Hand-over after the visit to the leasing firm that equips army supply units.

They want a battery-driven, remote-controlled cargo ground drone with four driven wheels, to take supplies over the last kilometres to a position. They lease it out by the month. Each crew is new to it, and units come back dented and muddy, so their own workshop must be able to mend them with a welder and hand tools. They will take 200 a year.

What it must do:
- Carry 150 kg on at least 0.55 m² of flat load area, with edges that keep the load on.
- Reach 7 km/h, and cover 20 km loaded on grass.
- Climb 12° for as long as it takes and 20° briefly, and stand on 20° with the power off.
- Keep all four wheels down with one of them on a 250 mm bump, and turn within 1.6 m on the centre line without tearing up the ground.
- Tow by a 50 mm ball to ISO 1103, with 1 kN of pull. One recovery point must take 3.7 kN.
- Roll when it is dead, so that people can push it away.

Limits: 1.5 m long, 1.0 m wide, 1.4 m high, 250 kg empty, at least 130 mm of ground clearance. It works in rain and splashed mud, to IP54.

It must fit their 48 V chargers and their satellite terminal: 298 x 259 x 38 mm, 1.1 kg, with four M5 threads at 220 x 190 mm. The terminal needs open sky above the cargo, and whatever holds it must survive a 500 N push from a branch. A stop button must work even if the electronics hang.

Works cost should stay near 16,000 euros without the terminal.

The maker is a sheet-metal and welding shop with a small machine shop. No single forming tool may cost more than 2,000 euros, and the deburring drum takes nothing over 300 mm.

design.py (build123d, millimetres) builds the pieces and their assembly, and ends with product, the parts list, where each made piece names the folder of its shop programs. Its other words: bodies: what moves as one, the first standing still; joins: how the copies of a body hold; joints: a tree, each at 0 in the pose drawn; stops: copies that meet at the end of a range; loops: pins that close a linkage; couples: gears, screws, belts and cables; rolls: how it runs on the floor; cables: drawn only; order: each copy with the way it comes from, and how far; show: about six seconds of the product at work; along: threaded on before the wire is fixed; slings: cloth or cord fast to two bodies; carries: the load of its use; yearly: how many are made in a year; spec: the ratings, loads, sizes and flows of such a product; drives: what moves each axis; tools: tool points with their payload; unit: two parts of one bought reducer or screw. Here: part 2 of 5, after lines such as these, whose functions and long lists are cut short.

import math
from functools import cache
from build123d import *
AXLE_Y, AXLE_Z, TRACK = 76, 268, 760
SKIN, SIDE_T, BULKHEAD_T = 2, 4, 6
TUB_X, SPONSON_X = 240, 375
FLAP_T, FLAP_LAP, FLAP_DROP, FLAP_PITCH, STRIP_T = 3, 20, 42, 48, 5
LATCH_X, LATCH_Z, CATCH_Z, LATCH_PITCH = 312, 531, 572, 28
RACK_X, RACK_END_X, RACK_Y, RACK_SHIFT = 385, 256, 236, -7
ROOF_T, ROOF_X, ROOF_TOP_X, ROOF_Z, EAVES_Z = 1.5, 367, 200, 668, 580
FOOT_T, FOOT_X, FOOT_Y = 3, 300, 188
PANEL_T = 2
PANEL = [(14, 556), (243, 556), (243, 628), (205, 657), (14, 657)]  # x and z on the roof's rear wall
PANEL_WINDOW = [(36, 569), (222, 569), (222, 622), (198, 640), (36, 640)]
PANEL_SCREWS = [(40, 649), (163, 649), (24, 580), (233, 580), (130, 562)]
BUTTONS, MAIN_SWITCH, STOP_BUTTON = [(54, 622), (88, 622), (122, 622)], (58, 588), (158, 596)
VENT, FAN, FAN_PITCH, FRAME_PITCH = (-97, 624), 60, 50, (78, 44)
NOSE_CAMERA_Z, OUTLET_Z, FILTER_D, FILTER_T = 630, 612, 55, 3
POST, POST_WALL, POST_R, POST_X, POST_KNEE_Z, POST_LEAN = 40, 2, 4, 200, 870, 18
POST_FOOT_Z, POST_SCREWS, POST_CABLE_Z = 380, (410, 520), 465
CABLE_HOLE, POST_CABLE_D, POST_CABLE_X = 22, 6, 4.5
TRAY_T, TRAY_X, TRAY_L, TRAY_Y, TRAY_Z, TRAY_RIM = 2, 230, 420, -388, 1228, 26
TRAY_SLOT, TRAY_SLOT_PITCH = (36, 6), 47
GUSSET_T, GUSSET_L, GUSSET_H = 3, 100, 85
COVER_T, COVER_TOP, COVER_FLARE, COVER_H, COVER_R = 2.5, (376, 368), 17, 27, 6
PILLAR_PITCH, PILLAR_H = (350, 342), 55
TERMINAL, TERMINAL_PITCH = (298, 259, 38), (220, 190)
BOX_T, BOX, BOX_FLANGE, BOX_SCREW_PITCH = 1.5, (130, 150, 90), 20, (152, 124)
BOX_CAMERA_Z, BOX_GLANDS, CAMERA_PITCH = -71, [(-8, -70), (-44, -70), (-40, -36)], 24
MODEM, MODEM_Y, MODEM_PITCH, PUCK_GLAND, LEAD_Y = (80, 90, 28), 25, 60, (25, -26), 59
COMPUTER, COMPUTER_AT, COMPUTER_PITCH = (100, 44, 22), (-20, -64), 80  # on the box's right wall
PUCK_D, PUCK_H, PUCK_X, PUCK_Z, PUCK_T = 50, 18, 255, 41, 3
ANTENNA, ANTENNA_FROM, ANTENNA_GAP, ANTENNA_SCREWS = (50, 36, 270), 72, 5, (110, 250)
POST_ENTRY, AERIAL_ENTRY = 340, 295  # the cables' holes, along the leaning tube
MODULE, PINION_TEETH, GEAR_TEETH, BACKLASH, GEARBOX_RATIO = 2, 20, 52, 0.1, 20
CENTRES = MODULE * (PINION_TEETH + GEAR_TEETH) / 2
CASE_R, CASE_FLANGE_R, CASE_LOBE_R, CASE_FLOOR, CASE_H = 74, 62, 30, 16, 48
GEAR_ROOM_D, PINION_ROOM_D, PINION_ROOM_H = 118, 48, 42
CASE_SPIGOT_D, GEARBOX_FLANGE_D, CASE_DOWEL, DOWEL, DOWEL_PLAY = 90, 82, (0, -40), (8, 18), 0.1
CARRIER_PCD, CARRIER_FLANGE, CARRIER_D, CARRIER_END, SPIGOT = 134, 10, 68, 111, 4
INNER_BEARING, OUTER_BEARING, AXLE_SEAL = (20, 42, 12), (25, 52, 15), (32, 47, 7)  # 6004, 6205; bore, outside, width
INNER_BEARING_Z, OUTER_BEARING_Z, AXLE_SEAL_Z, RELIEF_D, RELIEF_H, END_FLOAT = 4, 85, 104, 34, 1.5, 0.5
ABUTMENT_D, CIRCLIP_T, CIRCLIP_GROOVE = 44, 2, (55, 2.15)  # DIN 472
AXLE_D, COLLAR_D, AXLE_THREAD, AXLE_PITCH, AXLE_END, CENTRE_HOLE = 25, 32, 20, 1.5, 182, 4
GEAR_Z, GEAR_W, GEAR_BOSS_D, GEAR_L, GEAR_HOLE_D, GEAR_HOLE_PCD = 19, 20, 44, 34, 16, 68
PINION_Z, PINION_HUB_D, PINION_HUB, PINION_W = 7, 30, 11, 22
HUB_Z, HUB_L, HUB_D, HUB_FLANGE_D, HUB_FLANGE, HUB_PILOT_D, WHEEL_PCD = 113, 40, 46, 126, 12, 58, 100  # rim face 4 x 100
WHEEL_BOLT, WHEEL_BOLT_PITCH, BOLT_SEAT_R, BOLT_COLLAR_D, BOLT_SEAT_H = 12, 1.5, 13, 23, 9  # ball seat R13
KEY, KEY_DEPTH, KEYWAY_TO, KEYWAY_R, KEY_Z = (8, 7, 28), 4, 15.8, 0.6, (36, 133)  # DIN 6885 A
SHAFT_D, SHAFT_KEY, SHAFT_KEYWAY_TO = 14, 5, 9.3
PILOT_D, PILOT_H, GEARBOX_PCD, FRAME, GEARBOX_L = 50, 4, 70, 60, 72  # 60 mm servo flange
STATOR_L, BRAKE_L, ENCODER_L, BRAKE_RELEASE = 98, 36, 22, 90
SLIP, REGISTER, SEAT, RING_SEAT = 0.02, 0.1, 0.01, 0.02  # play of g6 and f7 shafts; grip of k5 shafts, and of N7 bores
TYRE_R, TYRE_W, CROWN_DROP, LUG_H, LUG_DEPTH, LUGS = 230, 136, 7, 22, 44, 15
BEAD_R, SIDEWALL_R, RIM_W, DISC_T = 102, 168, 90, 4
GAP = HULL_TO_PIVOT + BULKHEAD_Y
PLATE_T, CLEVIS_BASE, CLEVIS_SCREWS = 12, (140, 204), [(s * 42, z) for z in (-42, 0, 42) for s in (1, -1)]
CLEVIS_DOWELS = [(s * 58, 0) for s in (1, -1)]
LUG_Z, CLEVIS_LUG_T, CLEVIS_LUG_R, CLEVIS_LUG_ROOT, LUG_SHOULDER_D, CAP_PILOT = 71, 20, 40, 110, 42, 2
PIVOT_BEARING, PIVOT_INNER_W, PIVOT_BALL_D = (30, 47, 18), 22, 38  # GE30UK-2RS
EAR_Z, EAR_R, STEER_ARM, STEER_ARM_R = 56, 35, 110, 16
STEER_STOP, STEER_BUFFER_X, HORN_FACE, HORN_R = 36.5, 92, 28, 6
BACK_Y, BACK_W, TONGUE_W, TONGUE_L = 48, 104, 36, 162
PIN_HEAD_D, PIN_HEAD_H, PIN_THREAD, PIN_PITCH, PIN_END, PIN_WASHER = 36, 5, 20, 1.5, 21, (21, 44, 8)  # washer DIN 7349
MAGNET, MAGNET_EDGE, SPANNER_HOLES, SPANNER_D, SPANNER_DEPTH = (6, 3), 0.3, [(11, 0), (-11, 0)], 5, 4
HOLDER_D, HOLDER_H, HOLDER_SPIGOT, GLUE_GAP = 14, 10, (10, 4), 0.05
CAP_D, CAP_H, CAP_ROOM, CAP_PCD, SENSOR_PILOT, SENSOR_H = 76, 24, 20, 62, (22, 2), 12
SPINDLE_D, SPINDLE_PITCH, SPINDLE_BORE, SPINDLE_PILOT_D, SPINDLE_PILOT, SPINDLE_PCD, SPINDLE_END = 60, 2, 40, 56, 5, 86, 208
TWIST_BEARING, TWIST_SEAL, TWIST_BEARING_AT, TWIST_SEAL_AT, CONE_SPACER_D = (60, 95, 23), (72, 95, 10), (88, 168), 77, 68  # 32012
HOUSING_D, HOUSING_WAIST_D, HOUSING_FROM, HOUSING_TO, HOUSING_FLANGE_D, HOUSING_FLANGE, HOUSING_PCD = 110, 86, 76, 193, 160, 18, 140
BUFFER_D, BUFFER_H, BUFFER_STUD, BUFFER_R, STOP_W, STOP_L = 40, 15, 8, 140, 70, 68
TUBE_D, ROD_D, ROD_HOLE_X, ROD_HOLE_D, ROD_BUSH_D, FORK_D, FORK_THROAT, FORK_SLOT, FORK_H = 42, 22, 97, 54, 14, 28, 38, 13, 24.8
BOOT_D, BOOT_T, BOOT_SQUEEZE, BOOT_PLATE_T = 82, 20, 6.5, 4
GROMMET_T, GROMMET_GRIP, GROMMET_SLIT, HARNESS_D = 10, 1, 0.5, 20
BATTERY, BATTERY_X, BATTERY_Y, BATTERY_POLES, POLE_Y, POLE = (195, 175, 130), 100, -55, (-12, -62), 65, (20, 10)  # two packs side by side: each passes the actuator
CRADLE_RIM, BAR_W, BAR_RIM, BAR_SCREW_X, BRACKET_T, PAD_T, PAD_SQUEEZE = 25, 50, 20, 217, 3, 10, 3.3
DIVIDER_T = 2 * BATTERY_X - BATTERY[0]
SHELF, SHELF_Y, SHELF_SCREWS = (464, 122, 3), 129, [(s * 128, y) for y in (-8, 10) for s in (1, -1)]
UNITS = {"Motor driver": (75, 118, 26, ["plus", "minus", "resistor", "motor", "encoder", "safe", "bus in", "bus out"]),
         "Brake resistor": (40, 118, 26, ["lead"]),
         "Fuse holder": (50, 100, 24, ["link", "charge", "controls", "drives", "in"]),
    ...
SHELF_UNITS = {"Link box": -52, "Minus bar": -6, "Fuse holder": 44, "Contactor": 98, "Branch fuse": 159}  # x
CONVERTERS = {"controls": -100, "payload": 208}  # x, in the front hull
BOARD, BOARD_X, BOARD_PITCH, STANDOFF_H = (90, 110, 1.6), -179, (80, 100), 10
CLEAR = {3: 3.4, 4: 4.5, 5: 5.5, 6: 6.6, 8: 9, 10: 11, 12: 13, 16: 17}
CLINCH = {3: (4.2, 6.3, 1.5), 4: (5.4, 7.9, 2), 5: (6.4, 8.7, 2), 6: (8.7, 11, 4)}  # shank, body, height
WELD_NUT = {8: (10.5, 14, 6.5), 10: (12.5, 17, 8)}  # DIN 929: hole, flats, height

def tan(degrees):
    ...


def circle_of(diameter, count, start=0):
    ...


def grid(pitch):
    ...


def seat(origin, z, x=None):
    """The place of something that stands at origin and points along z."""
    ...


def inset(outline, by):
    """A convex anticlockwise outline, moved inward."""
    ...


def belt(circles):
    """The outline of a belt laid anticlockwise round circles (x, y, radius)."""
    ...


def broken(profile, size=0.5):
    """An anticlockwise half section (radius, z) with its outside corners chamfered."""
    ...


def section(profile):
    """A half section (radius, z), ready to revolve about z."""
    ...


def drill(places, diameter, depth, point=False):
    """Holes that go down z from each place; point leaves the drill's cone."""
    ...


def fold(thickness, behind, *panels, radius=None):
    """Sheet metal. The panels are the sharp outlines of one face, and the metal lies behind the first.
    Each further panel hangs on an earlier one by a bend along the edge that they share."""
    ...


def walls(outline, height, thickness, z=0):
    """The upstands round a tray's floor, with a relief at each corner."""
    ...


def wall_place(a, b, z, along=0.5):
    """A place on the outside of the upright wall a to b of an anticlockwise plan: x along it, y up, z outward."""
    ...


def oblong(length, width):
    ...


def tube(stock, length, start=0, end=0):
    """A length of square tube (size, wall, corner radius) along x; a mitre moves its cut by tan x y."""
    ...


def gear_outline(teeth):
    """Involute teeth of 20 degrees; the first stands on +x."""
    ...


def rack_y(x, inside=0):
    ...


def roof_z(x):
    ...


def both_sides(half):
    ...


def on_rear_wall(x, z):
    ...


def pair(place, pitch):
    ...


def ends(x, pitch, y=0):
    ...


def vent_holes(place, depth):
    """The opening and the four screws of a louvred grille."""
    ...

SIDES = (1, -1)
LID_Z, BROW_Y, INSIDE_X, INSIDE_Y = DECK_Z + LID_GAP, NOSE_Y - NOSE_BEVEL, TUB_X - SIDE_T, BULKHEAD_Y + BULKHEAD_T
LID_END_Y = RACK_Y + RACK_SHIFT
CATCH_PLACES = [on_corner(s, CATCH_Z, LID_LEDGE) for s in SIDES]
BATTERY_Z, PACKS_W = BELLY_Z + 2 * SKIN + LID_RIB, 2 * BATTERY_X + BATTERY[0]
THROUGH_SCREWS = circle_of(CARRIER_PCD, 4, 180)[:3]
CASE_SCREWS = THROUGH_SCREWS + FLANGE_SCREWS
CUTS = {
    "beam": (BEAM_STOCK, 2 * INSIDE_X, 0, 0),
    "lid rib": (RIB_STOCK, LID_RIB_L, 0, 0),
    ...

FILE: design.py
def roof_wall(end):
    """An end wall of the roof: end is 1 at the nose and -1 at the joint."""
    at = lambda x, z: (x, RACK_SHIFT + end * rack_y(abs(x)), z)
    middle = both_sides([at(RACK_END_X, LID_Z), at(RACK_END_X, roof_z(RACK_END_X)), at(ROOF_TOP_X, ROOF_Z)])
    wings = [[at(s * RACK_END_X, LID_Z), at(s * ROOF_X, LID_Z), at(s * ROOF_X, EAVES_Z), at(s * RACK_END_X, roof_z(RACK_END_X))] for s in SIDES]
    fold(ROOF_T, (0, -end, 0), middle, *wings)


def vent_slots(place):
    with BuildSketch(Plane(place)) as slots:
        with GridLocations(0, FAN_PITCH, 1, 2):
            SlotOverall(36, 4)
        with GridLocations(0, FAN_PITCH / 3, 1, 2):
            SlotOverall(52, 4)
    return slots.sketch


VENT_PLACE = on_rear_wall(*VENT)
NOSE_CAMERA = seat((0, LID_END_Y, NOSE_CAMERA_Z), (0, 1, 0), (-1, 0, 0))
OUTLET = NOSE_CAMERA * Pos(VENT[0], OUTLET_Z - NOSE_CAMERA_Z)


def make_rear_wall():
    with BuildPart() as wall:
        roof_wall(-1)
        with BuildSketch(Plane(on_rear_wall(0, 0))) as window:
            Polygon(*PANEL_WINDOW, align=None)
            fillet(window.vertices(), 4)
        extrude(amount=-ROOF_T, mode=Mode.SUBTRACT)
        extrude(vent_slots(VENT_PLACE), -ROOF_T, mode=Mode.SUBTRACT)
        drill([VENT_PLACE * Pos(*p) for p in grid((FAN_PITCH, FAN_PITCH)) + grid(FRAME_PITCH)], CLEAR[4], ROOF_T)
        drill([on_rear_wall(*p) for p in PANEL_SCREWS] + [at for catch in CATCH_PLACES for at in pair(catch, LATCH_PITCH)], CLINCH[4][0], ROOF_T)
    return wall.part


def make_nose_wall():
    # Air outlet and the forward camera's holes
    with BuildPart() as wall:
        roof_wall(1)
        vent_holes(OUTLET, ROOF_T)
        drill([NOSE_CAMERA], 15, ROOF_T)
        drill(pair(NOSE_CAMERA, CAMERA_PITCH), CLEAR[3], ROOF_T)
    return wall.part


def make_rack_foot():
    """A gusset between the roof's slope and the front rack; drawn in the hull's x and z."""
    start = ROOF_TOP_X + 10
    with BuildPart() as foot:
        with BuildSketch():
            Polygon((start, roof_z(start)), (FOOT_X, roof_z(FOOT_X)), (FOOT_X, ROOF_Z), (start, ROOF_Z), align=None)
        extrude(amount=FOOT_T / 2, both=True)
        with BuildSketch() as window:
            Polygon(*inset([(ROOF_TOP_X, ROOF_Z), (FOOT_X, roof_z(FOOT_X)), (FOOT_X, ROOF_Z)], 10), align=None)
            fillet(window.vertices(), 3)
        extrude(amount=FOOT_T, both=True, mode=Mode.SUBTRACT)
    return foot.part


def make_switch_panel():
    with BuildPart() as panel:
        with BuildSketch() as outline:
            Polygon(*PANEL, align=None)
            fillet(outline.vertices(), 4)
        extrude(amount=PANEL_T)
        for diameter, places in ((CLEAR[4], PANEL_SCREWS), (16.2, BUTTONS), (22.3, [MAIN_SWITCH, STOP_BUTTON])):
            drill([(*p, PANEL_T) for p in places], diameter, PANEL_T)
    return panel.part


def make_fan_frame():
    # Holds the fan behind its filter
    with BuildPart() as frame:
        with BuildSketch():
            RectangleRounded(FRAME_PITCH[0] + 14, FAN + 6, 4)
            Circle(FAN / 2 - 2, mode=Mode.SUBTRACT)
        extrude(amount=-STRIP_T)
        drill(grid((FAN_PITCH, FAN_PITCH)), CLEAR[4], STRIP_T)
        drill(grid(FRAME_PITCH), 4, STRIP_T)
    return frame.part


# ======================================================================== Gantry

# Holes in the posts: place on the tube, the way out of its wall, diameter
LOWER_POST_HOLES = [(z - POST_FOOT_Z, (0, s, 0), d) for z in POST_SCREWS for s, d in ((1, CLEAR[8]), (-1, 16))]
CABLE_POST_HOLES = LOWER_POST_HOLES + [(POST_CABLE_Z - POST_FOOT_Z, (0, 1, 0), CABLE_HOLE)]
ANTENNA_POST_HOLES = [(x, (0, 0, s), d) for x in ANTENNA_SCREWS for s, d in ((1, CLEAR[6]), (-1, 13))] + [(POST_ENTRY, (0, 0, -1), CABLE_HOLE), (AERIAL_ENTRY, (0, 0, 1), CABLE_HOLE)]


def post(cut, holes):
    with BuildPart() as length:
        tube(*CUTS[cut])
        for x, way, diameter in holes:
            drill([seat(Vector(x, 0, 0) + Vector(way) * POST / 2, way)], diameter, POST / 4)
    return length.part


def make_right_lower_post():
    return post("lower post", LOWER_POST_HOLES)


def make_left_lower_post():
    return post("lower post", CABLE_POST_HOLES)


def make_right_upper_post():
    return post("upper post", [])


def make_left_upper_post():
    return post("upper post", ANTENNA_POST_HOLES)


def make_gusset():
    """Under the tray's overhang, on the leaning post's back; the origin is their corner."""
    with BuildPart() as gusset:
        with BuildSketch():
            Polygon((-GUSSET_L, 0), (-GUSSET_L, -8), (GUSSET_H * tan(POST_LEAN) - 8, -GUSSET_H), (GUSSET_H * tan(POST_LEAN), -GUSSET_H), (8 * tan(POST_LEAN), -8), (-8, 0), align=None)
        extrude(amount=GUSSET_T / 2, both=True)
    return gusset.part


def make_tray():
    plan = oblong(2 * TRAY_X, TRAY_L)
    with BuildPart() as tray:
        fold(TRAY_T, (0, 0, 1), *walls(plan, TRAY_RIM, TRAY_T))
        for a, b, count in zip(plan, plan[1:] + plan[:1], (8, 9, 8, 9)):
            with BuildSketch(Plane(wall_place(a, b, TRAY_RIM / 2 + 2))):
                with GridLocations(TRAY_SLOT_PITCH, 0, count, 1):
                    SlotOverall(*TRAY_SLOT)
            extrude(amount=-TRAY_T, mode=Mode.SUBTRACT)
        # Windows that lighten and drain it, and the holes of its equipment
        with BuildSketch():
            with GridLocations(0, 300, 1, 2):
                RectangleRounded(280, 70, 15)
            with GridLocations(270, 0, 2, 1):
                RectangleRounded(60, 140, 15)
        extrude(amount=TRAY_T, mode=Mode.SUBTRACT)
        drill([(*p, TRAY_T) for p in grid(PILLAR_PITCH) + grid(TERMINAL_PITCH)], CLEAR[5], TRAY_T)
        drill([(*p, TRAY_T) for p in grid(BOX_SCREW_PITCH)], CLINCH[4][0], TRAY_T)
        drill([(0, LEAD_Y, TRAY_T)], CABLE_HOLE, TRAY_T)
    return tray.part


def make_puck_bracket():
    x, half, reach = TRAY_X, 22, PUCK_X + 22
    with BuildPart() as bracket:
        fold(PUCK_T, (1, 0, 0), [(x, -half, 5), (x, half, 5), (x, half, PUCK_Z), (x, -half, PUCK_Z)], [(x, -half, PUCK_Z), (x, half, PUCK_Z), (reach, half, PUCK_Z), (reach, -half, PUCK_Z)])
        fillet(bracket.edges().filter_by(Axis.Z).group_by(Axis.X)[-1], 12)
        drill([(PUCK_X, 0, PUCK_Z)], CLEAR[12], PUCK_T)
    return bracket.part


def cover_form(inside, depth=COVER_H):
    """The cover's outer shape, or the shape so far inside it; its top is on z = 0."""
    flare = COVER_FLARE / COVER_H
    shrink = inside * math.hypot(1, flare)
    with BuildPart() as form:
        for z in (-inside, -depth):
            with BuildSketch(Plane.XY.offset(z)):
                Rectangle(*(size - 2 * (z * flare + shrink) for size in COVER_TOP))
        loft()
        fillet(form.edges() - form.edges().group_by(Axis.Z)[0], COVER_R - inside)
    return form.part


def make_cover():
    outer, inner = cover_form(0), cover_form(COVER_T, COVER_H + 1)
    with BuildPart() as cover:
        add(outer)
        add(inner, mode=Mode.SUBTRACT)
        drill(grid(PILLAR_PITCH), CLEAR[5], 2 * COVER_T)
    return cover.part


BOX_CAMERA = seat((0, -BOX[1] / 2, BOX_CAMERA_Z), (0, -1, 0), (1, 0, 0))
GLAND_PLACES = [seat((-BOX[0] / 2, y, z), (-1, 0, 0)) for y, z in BOX_GLANDS] + [seat((PUCK_GLAND[0], BOX[1] / 2, PUCK_GLAND[1]), (0, 1, 0))]
COMPUTER_PLACE = seat((BOX[0] / 2, *COMPUTER_AT), (1, 0, 0), (0, 1, 0))
MODEM_SCREWS = [seat((s * MODEM_PITCH / 2, MODEM_Y, -BOX[2]), (0, 0, -1)) for s in SIDES]


def make_radio_box():
    """An open box that hangs under the tray by two flanges; the origin is the middle of its rim."""
    floor, *sides = walls(oblong(*BOX[:2]), BOX[2], BOX_T, -BOX[2])
    flanges = [[p, q, q + Vector(s * BOX_FLANGE, 0, 0), p + Vector(s * BOX_FLANGE, 0, 0)] for s, (_, _, p, q) in zip(SIDES, sides[::2])]
    with BuildPart() as box:
        fold(BOX_T, (0, 0, 1), floor, *([p - Vector(0, 0, BOX_T * (k % 2 == 0 and p.Z > -1)) for p in side] for k, side in enumerate(sides)),
             *([p - Vector(0, 0, BOX_T) for p in flange] for flange in flanges))
        drill(grid(BOX_SCREW_PITCH), CLEAR[4], BOX_T)
        drill([BOX_CAMERA], 15, BOX_T)
        drill(pair(BOX_CAMERA, CAMERA_PITCH), CLEAR[3], BOX_T)
        drill(GLAND_PLACES, 12.2, BOX_T)
        drill(MODEM_SCREWS + pair(COMPUTER_PLACE, COMPUTER_PITCH), CLEAR[4], BOX_T)
    return box.part


# ======================================================================== Wheel drive, in the drive's frame

WHEEL_Z = TRACK / 2 - TUB_X
HUB_FACE = WHEEL_Z - DISC_T / 2
CARRIER_SCREWS = circle_of(CARRIER_PCD, 4, 45)
GEARBOX_SCREWS = [(x, CENTRES + y) for x, y in circle_of(GEARBOX_PCD, 4)]
CARRIER_TAP, GEARBOX_TAP = (13, 16), (10, 12.5)  # depth of thread and of hole
CASE_SPIGOT_H, DOWEL_DEPTH = SIDE_T, 12


def case_flange():
    return belt([(0, 0, CASE_R), (0, CENTRES, CASE_FLANGE_R)])


def case_body():
    return belt([(0, 0, CASE_R), (0, CENTRES, CASE_LOBE_R)])


def make_gear_case():
    """Packed with grease; its faces toward the hull and the carrier are left bare, and bedded in flange sealant."""
    with BuildPart() as case:
        extrude(case_flange(), CASE_FLOOR, dir=(0, 0, 1))
        extrude(case_body(), CASE_H, dir=(0, 0, 1))
        with BuildSketch():
            with Locations((0, CENTRES)):
                Circle((CASE_SPIGOT_D - REGISTER) / 2)
                Circle((GEARBOX_FLANGE_D + 1) / 2, mode=Mode.SUBTRACT)
        extrude(amount=-CASE_SPIGOT_H)
        # From the wheel's side: the gear's room and the H7 seat in which the inner bearing floats
        drill([(0, 0, CASE_H)], GEAR_ROOM_D, CASE_H - CASE_FLOOR)
        drill([(0, 0, CASE_H)], INNER_BEARING[1], CASE_H - INNER_BEARING_Z + END_FLOAT)
        drill([(0, 0, CASE_H)], RELIEF_D, CASE_H - INNER_BEARING_Z + RELIEF_H)
        drill([(*p, CASE_H) for p in CARRIER_SCREWS], 6, CARRIER_TAP[1], point=True)
        drill([(*p, CASE_H) for p in CASE_SCREWS], CLEAR[8], CASE_H)
        # From the hull's side: the gearbox's pilot, the pinion's room and the dowel
        back = lambda x, y: seat((x, y, 0), (0, 0, -1))
        drill([back(0, CENTRES)], PILOT_D, PILOT_H)
        drill([back(0, CENTRES)], PINION_ROOM_D, PINION_ROOM_H)
        drill([back(*p) for p in GEARBOX_SCREWS], 5, GEARBOX_TAP[1], point=True)
        drill([back(*CASE_DOWEL)], DOWEL[0], DOWEL_DEPTH, point=True)
        leads = ((GEAR_ROOM_D, CASE_H), (INNER_BEARING[1], CASE_FLOOR), (PILOT_D, 0), (CASE_SPIGOT_D, -CASE_SPIGOT_H))
        mouths = [e for e in case.edges().filter_by(GeomType.CIRCLE) if (round(2 * e.radius), round(e.arc_center.Z)) in leads]
        chamfer(mouths, 0.5)
    return case.part


def steps(*rows):
    """One flank of a half section from rows (diameter, from, to)."""
    return [(d / 2, z) for d, *ends in rows for z in ends]


OUTER_BEARING_END = OUTER_BEARING_Z + OUTER_BEARING[2]
FLANGE_END, GEAR_END, HUB_END = CASE_H + CARRIER_FLANGE, GEAR_Z + GEAR_L, HUB_Z + HUB_L
CARRIER = broken(steps((GEAR_ROOM_D - REGISTER, CASE_H - SPIGOT, CASE_H), (2 * CASE_R, CASE_H, FLANGE_END)) + [(CARRIER_D / 2 + 14, FLANGE_END)]
                 + steps((CARRIER_D, FLANGE_END + 20, CARRIER_END), (AXLE_SEAL[1], CARRIER_END, AXLE_SEAL_Z), (ABUTMENT_D, AXLE_SEAL_Z, OUTER_BEARING_END),
                         (OUTER_BEARING[1], OUTER_BEARING_END, OUTER_BEARING_Z - 6), (OUTER_BEARING[1] + 2, OUTER_BEARING_Z - 8, CASE_H - SPIGOT)))
CARRIER_GROOVE = (CIRCLIP_GROOVE[0], OUTER_BEARING_Z - CIRCLIP_GROOVE[1], OUTER_BEARING_Z)
AXLE_RELIEF = (AXLE_THREAD - 2.4, HUB_END - 1, HUB_END + 3)
AXLE = broken([(0, INNER_BEARING_Z + CENTRE_HOLE), (CENTRE_HOLE * tan(30), INNER_BEARING_Z)] + steps((INNER_BEARING[0] + SEAT, INNER_BEARING_Z, GEAR_Z), (AXLE_D - SLIP, GEAR_Z, GEAR_END), (COLLAR_D, GEAR_END, OUTER_BEARING_Z),
                                             (AXLE_D + SEAT, OUTER_BEARING_Z, OUTER_BEARING_END), (AXLE_D - SLIP, OUTER_BEARING_END + 1, HUB_END - 1), AXLE_RELIEF, (AXLE_THREAD, HUB_END + 3, AXLE_END - 1.5))
              + [(AXLE_THREAD / 2 - 1.5, AXLE_END), (CENTRE_HOLE * tan(30), AXLE_END), (0, AXLE_END - CENTRE_HOLE)])
GEAR_BLANK = broken(steps((MODULE * (GEAR_TEETH + 2), GEAR_Z, GEAR_Z + GEAR_W)) + [(GEAR_BOSS_D / 2 + 1.5, GEAR_Z + GEAR_W)] + steps((GEAR_BOSS_D, GEAR_Z + GEAR_W + 1.5, GEAR_END), (AXLE_D, GEAR_END, GEAR_Z)))
PINION_END = PINION_Z + PINION_HUB + PINION_W
PINION_BLANK = broken(steps((PINION_HUB_D, PINION_Z, PINION_Z + PINION_HUB - 1.5)) + [(PINION_HUB_D / 2 + 1.5, PINION_Z + PINION_HUB)]
                      + steps((MODULE * (PINION_TEETH + 2), PINION_Z + PINION_HUB, PINION_END), (SHAFT_D, PINION_END, PINION_Z)))
HUB = broken(steps((HUB_D, HUB_Z, HUB_FACE - HUB_FLANGE), (HUB_FLANGE_D, HUB_FACE - HUB_FLANGE, HUB_FACE), (HUB_PILOT_D - REGISTER, HUB_FACE, HUB_FACE + 8), (HUB_D, HUB_FACE + 8, HUB_END), (AXLE_D, HUB_END, HUB_Z)))
SLEEVE = broken(steps((AXLE_SEAL[0], OUTER_BEARING_END, HUB_Z), (AXLE_D + 0.1, HUB_Z, OUTER_BEARING_END)))
GEAR_SPACER = steps((26, CASE_FLOOR, CASE_FLOOR + 1), (COLLAR_D, CASE_FLOOR + 1, GEAR_Z), (INNER_BEARING[0] + 0.1, GEAR_Z, CASE_FLOOR))
SET_SCREW = seat((PINION_HUB_D / 2, 0, PINION_Z + PINION_HUB / 2), (1, 0, 0))


def turned(profile):
    with BuildPart() as piece:
        revolve(section(profile), Axis.Z)
    return piece.part


def keyway(width, to):
    """A broached keyway along +x, right through; its corners are round for the quench."""
    with BuildSketch() as slot:
        RectangleRounded(to, width, KEYWAY_R, align=(Align.MIN, Align.CENTER))
    extrude(slot.sketch, AXLE_END, both=True, mode=Mode.SUBTRACT)


def make_carrier():
    """The outer bearing slides into its H7 seat, and a circlip locates the axle; the seal goes in from outside."""
    with BuildPart() as carrier:
        revolve(section(CARRIER), Axis.Z)
        drill([(0, 0, OUTER_BEARING_Z)], *CIRCLIP_GROOVE)
        drill([(*p, FLANGE_END) for p in CARRIER_SCREWS], CLEAR[6], CARRIER_FLANGE)
        drill([(*p, FLANGE_END) for p in THROUGH_SCREWS], CLEAR[8], CARRIER_FLANGE)
    return carrier.part


KEY_PLACES = [seat((AXLE_D / 2 - KEY_DEPTH, 0, z), (1, 0, 0), (0, 0, 1)) for z in KEY_Z]


def make_axle():
    with BuildPart() as axle:
        revolve(section(AXLE), Axis.Z)
        with BuildSketch(*map(Plane, KEY_PLACES)):
            SlotOverall(KEY[2], KEY[0])
        extrude(amount=KEY[1], mode=Mode.SUBTRACT)
    return axle.part


def make_gear():
    with BuildPart() as gear:
        revolve(section(GEAR_BLANK), Axis.Z)
        extrude(gear_outline(GEAR_TEETH), AXLE_END, dir=(0, 0, 1), mode=Mode.INTERSECT)
        drill([(*p, GEAR_END) for p in circle_of(GEAR_HOLE_PCD, 6, 30)], GEAR_HOLE_D, GEAR_L)
        keyway(KEY[0], KEYWAY_TO)
    return gear.part


def make_pinion():
    with BuildPart() as pinion:
        revolve(section(PINION_BLANK), Axis.Z)
        extrude(gear_outline(PINION_TEETH), AXLE_END, dir=(0, 0, 1), mode=Mode.INTERSECT)
        keyway(SHAFT_KEY, SHAFT_KEYWAY_TO)
        drill([SET_SCREW], 4, PINION_HUB_D / 2)
    return pinion.part


def make_hub():
    with BuildPart() as hub:
        revolve(section(HUB), Axis.Z)
        drill([(*p, HUB_FACE) for p in circle_of(WHEEL_PCD, 4, 45)], WHEEL_BOLT, HUB_FLANGE)
        keyway(KEY[0], KEYWAY_TO)
    return hub.part


def make_seal_sleeve():
    return turned(SLEEVE)


def make_gear_spacer():
    return turned(GEAR_SPACER)


# ======================================================================== Central joint

CLEVIS_FACE, LUG_TOP, EAR_TOP = GAP - PLATE_T, LUG_Z + CLEVIS_LUG_T, EAR_Z + PLATE_T
PIVOT_Z = LUG_TOP + CAP_PILOT - (PIVOT_BEARING[2] + PIVOT_INNER_W) / 2  # the ball's lower face
PIN_TOP, SPINDLE_FACE = PIVOT_Z + PIVOT_INNER_W + PIN_HEAD_H, BACK_Y + PLATE_T
CAP_SCREWS, SENSOR_SCREWS, CAP_TAP = circle_of(CAP_PCD, 4, 45), circle_of(CAP_PCD, 2), (10, 13)
PIN_RELIEF = (PIN_THREAD - 2.4, EAR_Z - 2, EAR_Z + 1)
KING_PIN = broken([(0, PIN_END), (PIN_THREAD / 2 - 1.2, PIN_END)] + steps((PIN_THREAD, PIN_END + 1.2, PIN_RELIEF[1]), PIN_RELIEF, (PIVOT_BEARING[0] - SLIP, PIN_RELIEF[2], PIN_TOP - PIN_HEAD_H), (PIN_HEAD_D, PIN_TOP - PIN_HEAD_H, PIN_TOP)) + [(0, PIN_TOP)])
PIN_SPACER = steps((PIN_HEAD_D, EAR_TOP, PIVOT_Z), (PIVOT_BEARING[0] + 0.2, PIVOT_Z, EAR_TOP))
HOLDER = [(0, -HOLDER_SPIGOT[1] + 0.5), *steps((HOLDER_SPIGOT[0] - GLUE_GAP, -HOLDER_SPIGOT[1] + 0.5, 0), (HOLDER_D, 0, HOLDER_H), (MAGNET[0] + 2 * GLUE_GAP, HOLDER_H, HOLDER_H - MAGNET[1])), (0, HOLDER_H - MAGNET[1])]
SENSOR_FACE = CAP_H - SENSOR_PILOT[1]
CAP = broken(steps((CAP_D, 0, CAP_H), (SENSOR_PILOT[0], CAP_H, SENSOR_FACE)) + [(0, SENSOR_FACE), (0, CAP_ROOM)] + steps((LUG_SHOULDER_D, CAP_ROOM, CAP_PILOT), (PIVOT_BEARING[1] + REGISTER / 2, CAP_PILOT, 0)))
TWIST_END = TWIST_BEARING_AT[1] + TWIST_BEARING[2]
SPINDLE_RELIEF = (SPINDLE_D - 3, TWIST_END - 2, TWIST_END + 2)
SPINDLE_WAIST = (SPINDLE_D - 1, TWIST_BEARING_AT[0] + TWIST_BEARING[2] + 1, TWIST_BEARING_AT[1] - 1)
SPINDLE = broken(steps((SPINDLE_PILOT_D - 2 * SLIP, SPINDLE_FACE - SPINDLE_PILOT, SPINDLE_FACE), (BACK_W, SPINDLE_FACE, SPINDLE_FACE + PLATE_T), (TWIST_SEAL[0], SPINDLE_FACE + PLATE_T, TWIST_BEARING_AT[0]),
                       (SPINDLE_D - SLIP, TWIST_BEARING_AT[0], SPINDLE_WAIST[1]), SPINDLE_WAIST, (SPINDLE_D - SLIP, SPINDLE_WAIST[2], SPINDLE_RELIEF[1]), SPINDLE_RELIEF, (SPINDLE_D, SPINDLE_RELIEF[2], SPINDLE_END - 1.5))
                 + [(SPINDLE_D / 2 - 1.5, SPINDLE_END)] + steps((SPINDLE_BORE, SPINDLE_END, SPINDLE_FACE - SPINDLE_PILOT)))
HOUSING_SHOULDERS, CUP_SEAT = (TWIST_BEARING_AT[0] + TWIST_BEARING[2], TWIST_BEARING_AT[1]), TWIST_BEARING[1] - 2 * RING_SEAT
CONE_SPACER = steps((CONE_SPACER_D, *HOUSING_SHOULDERS), (SPINDLE_D + 0.2, *HOUSING_SHOULDERS[::-1]))
HOUSING = broken(steps((HOUSING_D, HOUSING_FROM, GAP - HOUSING_FLANGE), (HOUSING_FLANGE_D, GAP - HOUSING_FLANGE, GAP), (HOUSING_D, GAP, HOUSING_TO),
                       (CUP_SEAT, HOUSING_TO, HOUSING_SHOULDERS[1]), (HOUSING_WAIST_D, *HOUSING_SHOULDERS[::-1]), (CUP_SEAT, HOUSING_SHOULDERS[0], HOUSING_FROM)), 0.8)


def make_clevis_base():
    with BuildPart() as base:
        with BuildSketch():
            RectangleRounded(*CLEVIS_BASE, 10)
            Circle(SPINDLE_BORE / 2, mode=Mode.SUBTRACT)
        extrude(amount=PLATE_T)
        drill([(*p, PLATE_T) for p in CLEVIS_SCREWS], CLEAR[10], PLATE_T)
        drill([(*p, PLATE_T) for p in CLEVIS_DOWELS], DOWEL[0], PLATE_T)
    return base.part


def make_clevis_lug():
    """The bearing's seat opens toward +z; the ring stands proud of it, and centres the cap."""
    with BuildPart() as lug:
        extrude(belt([(0, 0, CLEVIS_LUG_R), (CLEVIS_LUG_ROOT / 2, CLEVIS_FACE, 0), (-CLEVIS_LUG_ROOT / 2, CLEVIS_FACE, 0)]), CLEVIS_LUG_T, dir=(0, 0, 1))
        drill([(0, 0, CLEVIS_LUG_T)], PIVOT_BEARING[1] - RING_SEAT, PIVOT_BEARING[2] - CAP_PILOT)
        chamfer(lug.edges().filter_by(GeomType.CIRCLE).group_by(Axis.Z)[-1].sort_by(SortBy.RADIUS)[0], 0.5)
        drill([(0, 0, CLEVIS_LUG_T)], LUG_SHOULDER_D, CLEVIS_LUG_T)
        drill([(*p, CLEVIS_LUG_T) for p in CAP_SCREWS], 5, CAP_TAP[1], point=True)
    return lug.part


def ear(outline):
    extrude(belt(outline), PLATE_T, dir=(0, 0, 1))
    drill([(0, 0, PLATE_T)], PIVOT_BEARING[0], PLATE_T)


def make_steering_arm():
    """The knuckle's upper ear."""
    with BuildPart() as arm:
        ear([(-BACK_W / 2, -BACK_Y, 0), (BACK_W / 2, -BACK_Y, 0), (STEER_ARM, 0, STEER_ARM_R), (0, 0, EAR_R)])
        drill([(STEER_ARM, 0, PLATE_T)], ROD_BUSH_D, PLATE_T)
    return arm.part


def make_stop_ear():
    """The knuckle's lower ear; just beyond the steering range, a horn lands flat on a buffer of the front bulkhead."""
    horn = [Vector(STEER_BUFFER_X + s * HORN_FACE / 2, GAP - BUFFER_H - HORN_R).rotate(Axis.Z, -STEER_STOP) for s in SIDES]
    half = [(BACK_W / 2, -BACK_Y, 0), *((p.X, p.Y, HORN_R) for p in horn)]
    with BuildPart() as lower:
        ear([*half, (0, 0, EAR_R), *both_sides(half)[len(half):]])
    return lower.part

def make_knuckle_back():
    """Joins the ears to the spindle; its tongue swings between the twist buffers."""
    top = EAR_TOP + 8
    with BuildPart() as back:
        with BuildSketch() as outline:
            Polygon(*both_sides([(TONGUE_W / 2, -TONGUE_L), (TONGUE_W / 2, -top), (BACK_W / 2, -top), (BACK_W / 2, top)]), align=None)
            fillet(outline.vertices(), 6)
            Circle(SPINDLE_PILOT_D / 2, mode=Mode.SUBTRACT)
        extrude(amount=PLATE_T)
        drill([(*p, PLATE_T) for p in circle_of(SPINDLE_PCD, 6)], CLEAR[8], PLATE_T)
    return back.part


def make_king_pin():
    with BuildPart() as pin:
        revolve(section(KING_PIN), Axis.Z)
        drill([(0, 0, PIN_TOP)], *HOLDER_SPIGOT)
        drill([(*p, PIN_TOP) for p in SPANNER_HOLES], SPANNER_D, SPANNER_DEPTH, point=True)
    return pin.part


def make_magnet_holder():
    """Aluminium: it keeps the angle sensor's magnet 7 mm off the pin's steel, and 3 mm under the sensor."""
    return turned(HOLDER)


def make_magnet():
    """Magnetised across its diameter, so that its field turns with the king pin"""
    with BuildPart() as magnet:
        solid_steps((MAGNET[0], 0, MAGNET[1]))
        chamfer(magnet.edges().filter_by(GeomType.CIRCLE), MAGNET_EDGE)
    return magnet.part


def make_pin_spacer():
    """Its width is ground to suit the welded knuckle."""
    return turned(PIN_SPACER)


def make_pivot_cap():
    with BuildPart() as cap:
        revolve(section(CAP), Axis.Z)
        drill([(*p, CAP_H) for p in CAP_SCREWS], CLEAR[5], CAP_H)
        drill([(*p, CAP_H) for p in SENSOR_SCREWS], 4, CAP_TAP[1], point=True)
    return cap.part


def make_spindle():
    """Along z from the pivot toward the rear hull; the harness runs through it. Both cones slide on."""
    with BuildPart() as spindle:
        revolve(section(SPINDLE), Axis.Z)
        drill([(*p, SPINDLE_FACE + PLATE_T) for p in circle_of(SPINDLE_PCD, 6)], 8, PLATE_T)
    return spindle.part


def make_cone_spacer():
    """The nut clamps the cones on it; its width is ground to give them 0.03 of preload."""
    return turned(CONE_SPACER)


def make_twist_housing():
    with BuildPart() as housing:
        revolve(section(HOUSING), Axis.Z)
        drill([(*p, GAP) for p in circle_of(HOUSING_PCD, 6)], CLEAR[10], HOUSING_FLANGE)
    return housing.part


def make_stop_block():
    """Stands on the rear bulkhead at y = foot; the buffer screws in at the origin."""
    foot = GAP - BACK_Y - PLATE_T / 2
    with BuildPart() as block:
        extrude(belt([(0, 0, STOP_L - foot), (STOP_W / 2, foot, 0), (-STOP_W / 2, foot, 0)]), PLATE_T, dir=(0, 0, -1))
        drill([(0, 0, 0)], BUFFER_STUD, PLATE_T)
    return block.part


def plug(bore, cables, d):
    """Rubber that is tight in its bore and on its cables: it seals them and takes their pull. It is slit, to go on behind their plugs."""
    with BuildPart() as grommet:
        with BuildSketch():
            Circle((bore + GROMMET_GRIP) / 2)
            for x, y in cables:
                with Locations((x, y)):
                    Circle((d - GROMMET_GRIP / 2) / 2, mode=Mode.SUBTRACT)
                    Rectangle(bore, GROMMET_SLIT, rotation=180 * (x < 0), align=(Align.MIN, Align.CENTER), mode=Mode.SUBTRACT)
        extrude(amount=GROMMET_T)
    return grommet.part


def make_harness_grommet():
    return plug(SPINDLE_BORE, [(0, 0)], HARNESS_D)


def make_post_grommet():
    return plug(CABLE_HOLE, circle_of(2 * POST_CABLE_X, 2), POST_CABLE_D)


def make_seal_plate():
    """Bonded on the end of the actuator's tube; it backs the rod seal."""
    with BuildPart() as plate:
        with BuildSketch():
            Circle(BOOT_D / 2)
            Circle(TUBE_D / 2 + 0.1, mode=Mode.SUBTRACT)
        extrude(amount=-BOOT_PLATE_T)
    return plate.part


def make_rod_seal():
    """A foam ring on the actuator's nose, which wipes the bulkhead."""
    with BuildPart() as ring:
        with BuildSketch():
            Circle(BOOT_D / 2)
            Circle(FORK_D / 2 + 2, mode=Mode.SUBTRACT)
        extrude(amount=BOOT_T)
    return ring.part


# ======================================================================== Battery mounts and electrics

def make_battery_cradle():
    with BuildPart() as cradle:
        fold(SKIN, (0, 0, 1), *walls(oblong(PACKS_W + 4 * SKIN, BATTERY[1] + 4 * SKIN), CRADLE_RIM, SKIN))
        with BuildSketch():
            with GridLocations(2 * BATTERY_X, 0, 2, 1):
                RectangleRounded(BATTERY[0] - 50, BATTERY[1] - 60, 15)
        extrude(amount=SKIN, mode=Mode.SUBTRACT)
    return cradle.part


def make_pack_divider():
    """Welded at its two ends, where the seams are dressed flush."""
    with BuildPart() as divider:
        with BuildSketch():
            Rectangle(BATTERY[1] - 20, CRADLE_RIM - SKIN, align=(Align.CENTER, Align.MIN))
        extrude(amount=DIVIDER_T / 2, both=True)
    return divider.part


def make_bar_bracket():
    """An angle on the side plate; the origin is its screw, on its top face."""
    wall, tip, y = INSIDE_X - BAR_SCREW_X, PACKS_W / 2 + 8 - BAR_SCREW_X, BAR_W / 2
    with BuildPart() as bracket:
        fold(BRACKET_T, (0, 0, -1), [(tip, -y, 0), (wall, -y, 0), (wall, y, 0), (tip, y, 0)], [(wall, -y, 0), (wall, y, 0), (wall, y, -30), (wall, -y, -30)])
        drill([(0, 0, 0)], CLINCH[6][0], BRACKET_T)
    return bracket.part


def make_battery_bar():
    floor, _, rim, _, other = walls(oblong(2 * BAR_SCREW_X + 24, BAR_W), BAR_RIM, SKIN)
    with BuildPart() as bar:
        fold(SKIN, (0, 0, 1), floor, rim, other)
        drill([(s * BAR_SCREW_X, 0, SKIN) for s in SIDES], CLEAR[6], SKIN)
    return bar.part


def make_battery_pad():
    with BuildPart() as pad:
        with BuildSketch():
            RectangleRounded(PACKS_W - 30, BAR_W - 10, 4)
        extrude(amount=-PAD_T)
    return pad.part


SHARED_MOUNTS = [at for name, x in SHELF_UNITS.items() for at in ends(x, UNITS[name][1])]
FRONT_MOUNTS = [at for x in CONVERTERS.values() for at in ends(x, UNITS["Converter"][1])]
BOARD_MOUNTS = [(BOARD_X + x, y) for x, y in grid(BOARD_PITCH)]


def make_shelf():
    """Carries the supply's units and the control board; the rear one leaves some holes empty."""
    with BuildPart() as shelf:
        with BuildSketch():
            RectangleRounded(*SHELF[:2], 8)
        extrude(amount=-SHELF[2])
        drill(SHELF_SCREWS, CLEAR[4], SHELF[2])
        drill(SHARED_MOUNTS + FRONT_MOUNTS, CLINCH[4][0], SHELF[2])
        drill(BOARD_MOUNTS, CLINCH[3][0], SHELF[2])
    return shelf.part


def make_control_board():
    with BuildPart() as board:
        Box(*BOARD, align=(Align.CENTER, Align.CENTER, Align.MIN))
        drill([(*p, BOARD[2]) for p in grid(BOARD_PITCH)], 3.2, BOARD[2])
    return board.part


# ======================================================================== Bought parts, modelled to their sizes

LOW = (Align.CENTER, Align.CENTER, Align.MIN)
CAP_HEAD = {3: (5.5, 2.5), 4: (7, 3), 5: (8.5, 4), 6: (10, 5), 8: (13, 6), 10: (16, 8)}  # head, key
BUTTON_HEAD = {3: (5.7, 1.65, 2), 4: (7.6, 2.2, 2.5), 5: (9.5, 2.75, 3)}  # head, height, key
SHOULDER_SCREW = {8: (6, 11, 13, 5.5, 4), 12: (10, 16, 18, 9, 6)}  # ISO 7379: thread, its length, head, its height, key
LOCK_NUT = {4: (7, 3.2, 5), 6: (10, 5.2, 7), 8: (13, 6.8, 9.2), 10: (16, 8.4, 11.4), 16: (24, 14.8, 19.6), 20: (30, 18, 24)}  # flats, steel, overall


def hexagon(flats, low, high, mode=Mode.ADD):
    extrude(Face(Wire.make_polygon([(*p, low) for p in circle_of(flats / math.cos(math.pi / 6), 6)])), high - low, dir=(0, 0, 1), mode=mode)


def solid_steps(*rows):
    """Revolves a solid of rows (diameter, from, to)."""
    revolve(section([(0, rows[0][1]), *steps(*rows), (0, rows[-1][2])]), Axis.Z)


def block(length, width, low, high, at=(0, 0), corner=0, mode=Mode.ADD):
    with BuildSketch(Plane.XY.offset(low)) as plan:
        with Locations(at):
            RectangleRounded(length, width, corner) if corner else Rectangle(length, width)
    extrude(plan.sketch, high - low, mode=mode)


def shank(d, length):
    return [(0, -length), (d / 2 - 0.5, -length), (d / 2, 0.5 - length), (d / 2, 0)]


def cap_screw(d, length):
    head, key = CAP_HEAD[d]
    with BuildPart() as screw:
        revolve(section(shank(d, length) + [(head / 2, 0), (head / 2, 0.9 * d), (head / 2 - 0.1 * d, d), (0, d)]), Axis.Z)
        hexagon(key, 0.45 * d, d, Mode.SUBTRACT)
    return screw.part


def button_screw(d, length):
    head, high, key = BUTTON_HEAD[d]
    with BuildPart() as screw:
        revolve(section(shank(d, length) + [(head / 2, 0), (head / 2, 0.15 * high), (0.42 * head, 0.55 * high), (0.22 * head, high), (0, high)]), Axis.Z)
        hexagon(key, 0.4 * high, high, Mode.SUBTRACT)
    return screw.part


def bolt_ball():
    """The ball of a wheel bolt's seat, from the shank to the collar; z = 0 is the hub's face."""
    depth = lambda r: DISC_T + BOLT_SEAT_R - math.sqrt(BOLT_SEAT_R ** 2 - r ** 2)
    low, middle, high = ((r, 0, depth(r)) for r in (WHEEL_BOLT / 2, (WHEEL_BOLT + BOLT_COLLAR_D) / 4, BOLT_COLLAR_D / 2))
    rest = Wire.make_polygon([high, (0, 0, high[2]), (0, 0, low[2]), low], close=False)
    return Solid.revolve(Face(Wire([Edge.make_three_point_arc(low, middle, high), *rest.edges()])), 360, Axis.Z)


def make_wheel_bolt():
    """The origin is on the hub's face."""
    ball = bolt_ball()
    top = ball.bounding_box().max.Z
    with BuildPart() as bolt:
        add(ball)
        revolve(section(shank(WHEEL_BOLT, HUB_FLANGE + 2)[:-1] + steps((WHEEL_BOLT, 0, top), (BOLT_COLLAR_D, top, top + 2)) + [(0, top + 2)]), Axis.Z)
        hexagon(17, top + 2, top + 12)
    return bolt.part


def make_dowel():
    return turned(broken([(0, 0), *steps((DOWEL[0], 0, DOWEL[1])), (0, DOWEL[1])], 0.8))


def make_circlip():
    with BuildPart() as clip:
        with BuildSketch():
            Circle(CIRCLIP_GROOVE[0] / 2)
            with Locations((1, 0)):
                Circle(CIRCLIP_GROOVE[0] / 2 - 4, mode=Mode.SUBTRACT)
            Rectangle(CIRCLIP_GROOVE[0], 12, align=(Align.MIN, Align.CENTER), mode=Mode.SUBTRACT)
            with Locations(*((21.5, s * 9) for s in SIDES)):
                Circle(3.2)
                Circle(1.25, mode=Mode.SUBTRACT)
        extrude(amount=-CIRCLIP_T)
    return clip.part


def make_set_screw():
    with BuildPart() as screw:
        revolve(section(shank(4, 6) + [(0, 0)]), Axis.Z)
        hexagon(2, -2, 0, Mode.SUBTRACT)
    return screw.part


def shoulder_screw(d, length):
    size, tail, head, high, key = SHOULDER_SCREW[d]
    with BuildPart() as screw:
        solid_steps((size, -length - tail, -length), (d - 0.04, -length, 0), (head, 0, high))
        hexagon(key, 0.45 * high, high, Mode.SUBTRACT)
    return screw.part


def nut(d, flats, high):
    with BuildPart() as piece:
        hexagon(flats, 0, high)
        drill([(0, 0, high)], d, high)
    return piece.part


def lock_nut(d):
    flats, steel, high = LOCK_NUT[d]
    with BuildPart() as piece:
        hexagon(flats, 0, steel)
        solid_steps((0.9 * flats, steel, high))
        drill([(0, 0, high)], d, high)
    return piece.part


def ring(bore, outside, width, edge=0):
    profile = steps((outside, 0, width), (bore, width, 0))
    return turned(broken(profile, edge) if edge else profile)


def clinch_nut(d):
    neck, body, high = CLINCH[d]
    return turned(steps((neck, -0.9, 0), (body, 0, high), (d, high, -0.9)))


def weld_nut(d):
    hole, flats, high = WELD_NUT[d]
    with BuildPart() as piece:
        hexagon(flats, 0, high)
        solid_steps((hole - 0.1, -1, 0))
        drill([(0, 0, high)], d, high + 1)
    return piece.part


def bearing_rings(sizes, inner_outside):
    bore, outside, width = sizes
    return ring(bore, inner_outside, width, 0.3), ring(inner_outside + 0.6, outside, width, 0.3)


def pivot_rings():
    bore, outside, width = PIVOT_BEARING
    return ring(bore, PIVOT_BALL_D, PIVOT_INNER_W, 0.4), ring(PIVOT_BALL_D + 0.06, outside, width, 0.4)


def make_key():
    with BuildPart() as key:
        with BuildSketch():
            SlotOverall(KEY[2] - 0.2, KEY[0] - SLIP)
        extrude(amount=KEY[1])
    return key.part


def make_twist_nut():
    with BuildPart() as piece:
        revolve(section(steps((73, 0, 2), (80, 2, 13), (SPINDLE_D, 13, 0))), Axis.Z)
        with PolarLocations(40, 4):
            Box(6, 7, 30, mode=Mode.SUBTRACT)
    return piece.part


def make_buffer():
    with BuildPart() as buffer:
        solid_steps((BUFFER_STUD, -PLATE_T, 0), (BUFFER_D, 0, BUFFER_H))
    return buffer.part


MOTOR_SCREWS = circle_of(GEARBOX_PCD, 4, 45)
GEARBOX_FLANGE, MOTOR_FLANGE, COLLAR, COLLAR_SCREW = 8, 8, 36, seat((12, 4, -61), (0, 1, 0))
STATOR_END = -GEARBOX_L - STATOR_L
BRAKE_END = STATOR_END - BRAKE_L
MOTOR_PLUG_Z, ENCODER_PLUG_Z, PLUG_TOP = STATOR_END + 16, BRAKE_END - ENCODER_L / 2, FRAME / 2 + 10
BRAKE_LEVER, LEVER_PEG = seat((0, FRAME / 2, STATOR_END - BRAKE_L / 2), (0, 1, 0), (0, 0, 1)), 8


def make_gearbox_case():
    with BuildPart() as case:
        solid_steps((FRAME, -52, -GEARBOX_FLANGE), (GEARBOX_FLANGE_D, -GEARBOX_FLANGE, 0), (PILOT_D - SLIP, 0, PILOT_H - 1))
        block(FRAME, FRAME, -GEARBOX_L, -52, corner=4)
        revolve(section([(0, -GEARBOX_L), *steps((PILOT_D, -GEARBOX_L, -68), (COLLAR + 2, -68, -54), (22.1, -54, -44), (46, -44, -9.9), (17.1, -9.9, PILOT_H)), (0, PILOT_H)]), Axis.Z, mode=Mode.SUBTRACT)
        drill(circle_of(GEARBOX_PCD, 4), CLEAR[5], GEARBOX_FLANGE)
        drill([seat((*p, -GEARBOX_L), (0, 0, -1)) for p in MOTOR_SCREWS], 5, 12)
        drill([COLLAR_SCREW * Pos(0, 0, FRAME / 2)], 8.5, FRAME / 2)
    return case.part


def make_gearbox_output():
    with BuildPart() as shaft:
        solid_steps((44, -30, -10), (17, -10, PINION_Z), (SHAFT_D - SLIP, PINION_Z, PINION_END - 2))
        block(SHAFT_KEY, SHAFT_KEY - SLIP, PINION_Z + 1, PINION_END - 5, at=(PINION_HUB_D / 2 - 6 - SHAFT_KEY / 2, 0))
    return shaft.part


def make_gearbox_input():
    """The sun gear's shaft, with the slit collar that grips the motor's shaft."""
    with BuildPart() as sun:
        solid_steps((COLLAR, -67, -55), (22, -55, -43.9), (28, -43.9, -30.1))
        drill([seat((0, 0, -67), (0, 0, -1))], SHAFT_D, 22)
        block(COLLAR / 2, 1.5, -67, -46, at=(COLLAR / 4, 0), mode=Mode.SUBTRACT)
        drill([COLLAR_SCREW * Pos(0, 0, 15)], 7.5, 15)
        drill([COLLAR_SCREW], CLEAR[4], 4)
        drill([COLLAR_SCREW], 4, 20)
    return sun.part


def motor_frame(low, high):
    """The motor's square section, with its corners cut back for the screws."""
    extrude(Face(Wire.make_polygon([(*p, low) for p in circle_of(FRAME / math.cos(math.pi / 8), 8, 22.5)])), high - low, dir=(0, 0, 1))


def make_motor_stator():
    with BuildPart() as stator:
        motor_frame(STATOR_END, -GEARBOX_L)
        block(FRAME, FRAME, -GEARBOX_L - MOTOR_FLANGE, -GEARBOX_L, corner=4)
        solid_steps((PILOT_D - SLIP, -GEARBOX_L, 3 - GEARBOX_L))
        block(20, 14, MOTOR_PLUG_Z - 10, MOTOR_PLUG_Z + 10, at=(0, PLUG_TOP - 7))
        revolve(section([(0, STATOR_END), *steps((SHAFT_D + 0.1, STATOR_END, STATOR_END + 9.9), (33, STATOR_END + 9.9, -GEARBOX_L - 11.9), (SHAFT_D + 0.1, -GEARBOX_L - 11.9, 0)), (0, 0)]), Axis.Z, mode=Mode.SUBTRACT)
        drill([(*p, -GEARBOX_L) for p in MOTOR_SCREWS], CLEAR[5], MOTOR_FLANGE)
    return stator.part


def make_motor_rotor():
    """Shaft, magnets, brake disc and encoder disc."""
    with BuildPart() as rotor:
        solid_steps((26, BRAKE_END - 9, BRAKE_END - 7), (8, BRAKE_END - 7, STATOR_END - 12), (44, STATOR_END - 12, STATOR_END - 7), (SHAFT_D, STATOR_END - 7, STATOR_END + 10),
                    (32, STATOR_END + 10, -GEARBOX_L - 12), (SHAFT_D, -GEARBOX_L - 12, -46))
    return rotor.part


def make_motor_brake():
    with BuildPart() as brake:
        motor_frame(BRAKE_END, STATOR_END)
        drill([(0, 0, STATOR_END)], 46, 12.3)
        drill([(0, 0, STATOR_END)], 12, BRAKE_L)
        drill([BRAKE_LEVER], 8.1, 6)
        with BuildSketch(Plane(BRAKE_LEVER)):
            SlotArc(Edge.make_circle(LEVER_PEG, start_angle=0, end_angle=BRAKE_RELEASE), 3.06)
        extrude(amount=-2.5, mode=Mode.SUBTRACT)
    return brake.part


def make_brake_lever():
    """A quarter turn cams the brake off and stays there, so that a dead vehicle can be pushed or towed."""
    with BuildPart() as lever:
        solid_steps((8, -5.9, 0), (20, 0, 3))
        block(BRAKE_L - 4, 5, 3, 12, corner=2)
        with Locations((LEVER_PEG, 0, -2)):
            Cylinder(1.5, 2, align=LOW)
    return lever.part


def make_motor_encoder():
    with BuildPart() as encoder:
        solid_steps((FRAME - 4, BRAKE_END - ENCODER_L, BRAKE_END))
        block(14, 18, ENCODER_PLUG_Z - 7, ENCODER_PLUG_Z + 7, at=(0, PLUG_TOP - 9))
        drill([(0, 0, BRAKE_END)], 34, 14)
    return encoder.part


def make_rim():
    """A pressed steel rim with a welded disc; its middle plane is z = 0."""
    half = [(BEAD_R - 16, 14), (BEAD_R, 22), (BEAD_R, RIM_W / 2), (BEAD_R + 13, RIM_W / 2), (BEAD_R + 13, RIM_W / 2 + 7), (BEAD_R + 10, RIM_W / 2 + 7), (BEAD_R + 10, RIM_W / 2 + 3),
            (BEAD_R - 3, RIM_W / 2 + 3), (BEAD_R - 3, 23), (BEAD_R - 19, 15), (BEAD_R - 19, DISC_T / 2), (HUB_PILOT_D / 2, DISC_T / 2)]
    ball = bolt_ball()
    with BuildPart() as rim:
        revolve(section([(r, -z) for r, z in reversed(half)] + half), Axis.Z)
        # Raised ball seats, which spring under their bolts
        seats, top = [Pos(*p, -DISC_T / 2) for p in circle_of(WHEEL_PCD, 4, 45)], BOLT_SEAT_H
        boss, hollow = (Solid.revolve(section(outline), 360, Axis.Z) for outline in (
            [(0, DISC_T), (18, DISC_T), (14, top), (0, top)], [(0, 0), (13, 0), (10, DISC_T / 2), (7, DISC_T / 2), (7, top), (0, top)]))
        add([at * boss for at in seats])
        add([at * cut for at in seats for cut in (hollow, ball)], mode=Mode.SUBTRACT)
        with Locations((BEAD_R - 8, 0, 17)):
            Cylinder(4, 30, rotation=(0, -30, 0), align=LOW)  # valve
    return rim.part


def carcass(wall):
    """The tyre without its lugs, or the air so far inside it."""
    crown, wide, low = TYRE_R - LUG_H - wall, TYRE_W / 2 - 3 - wall, BEAD_R - wall
    bead = (BEAD_R + 13, RIM_W / 2 - wall)
    half = [(SIDEWALL_R, wide), (crown - 14, wide), (crown - 3, wide - 9), (crown, wide - 30)]
    with BuildPart() as casing:
        with BuildSketch(Plane.XZ):
            with BuildLine():
                for s in SIDES:
                    TangentArc((SIDEWALL_R, s * wide), (bead[0], s * bead[1]), tangent=(-1, 0))
                Polyline(*half, *((r, -z) for r, z in reversed(half)))
                Polyline(bead, (low, bead[1]), (low, -bead[1]), (bead[0], -bead[1]))
            make_face()
        revolve(axis=Axis.Z)
    return casing.part
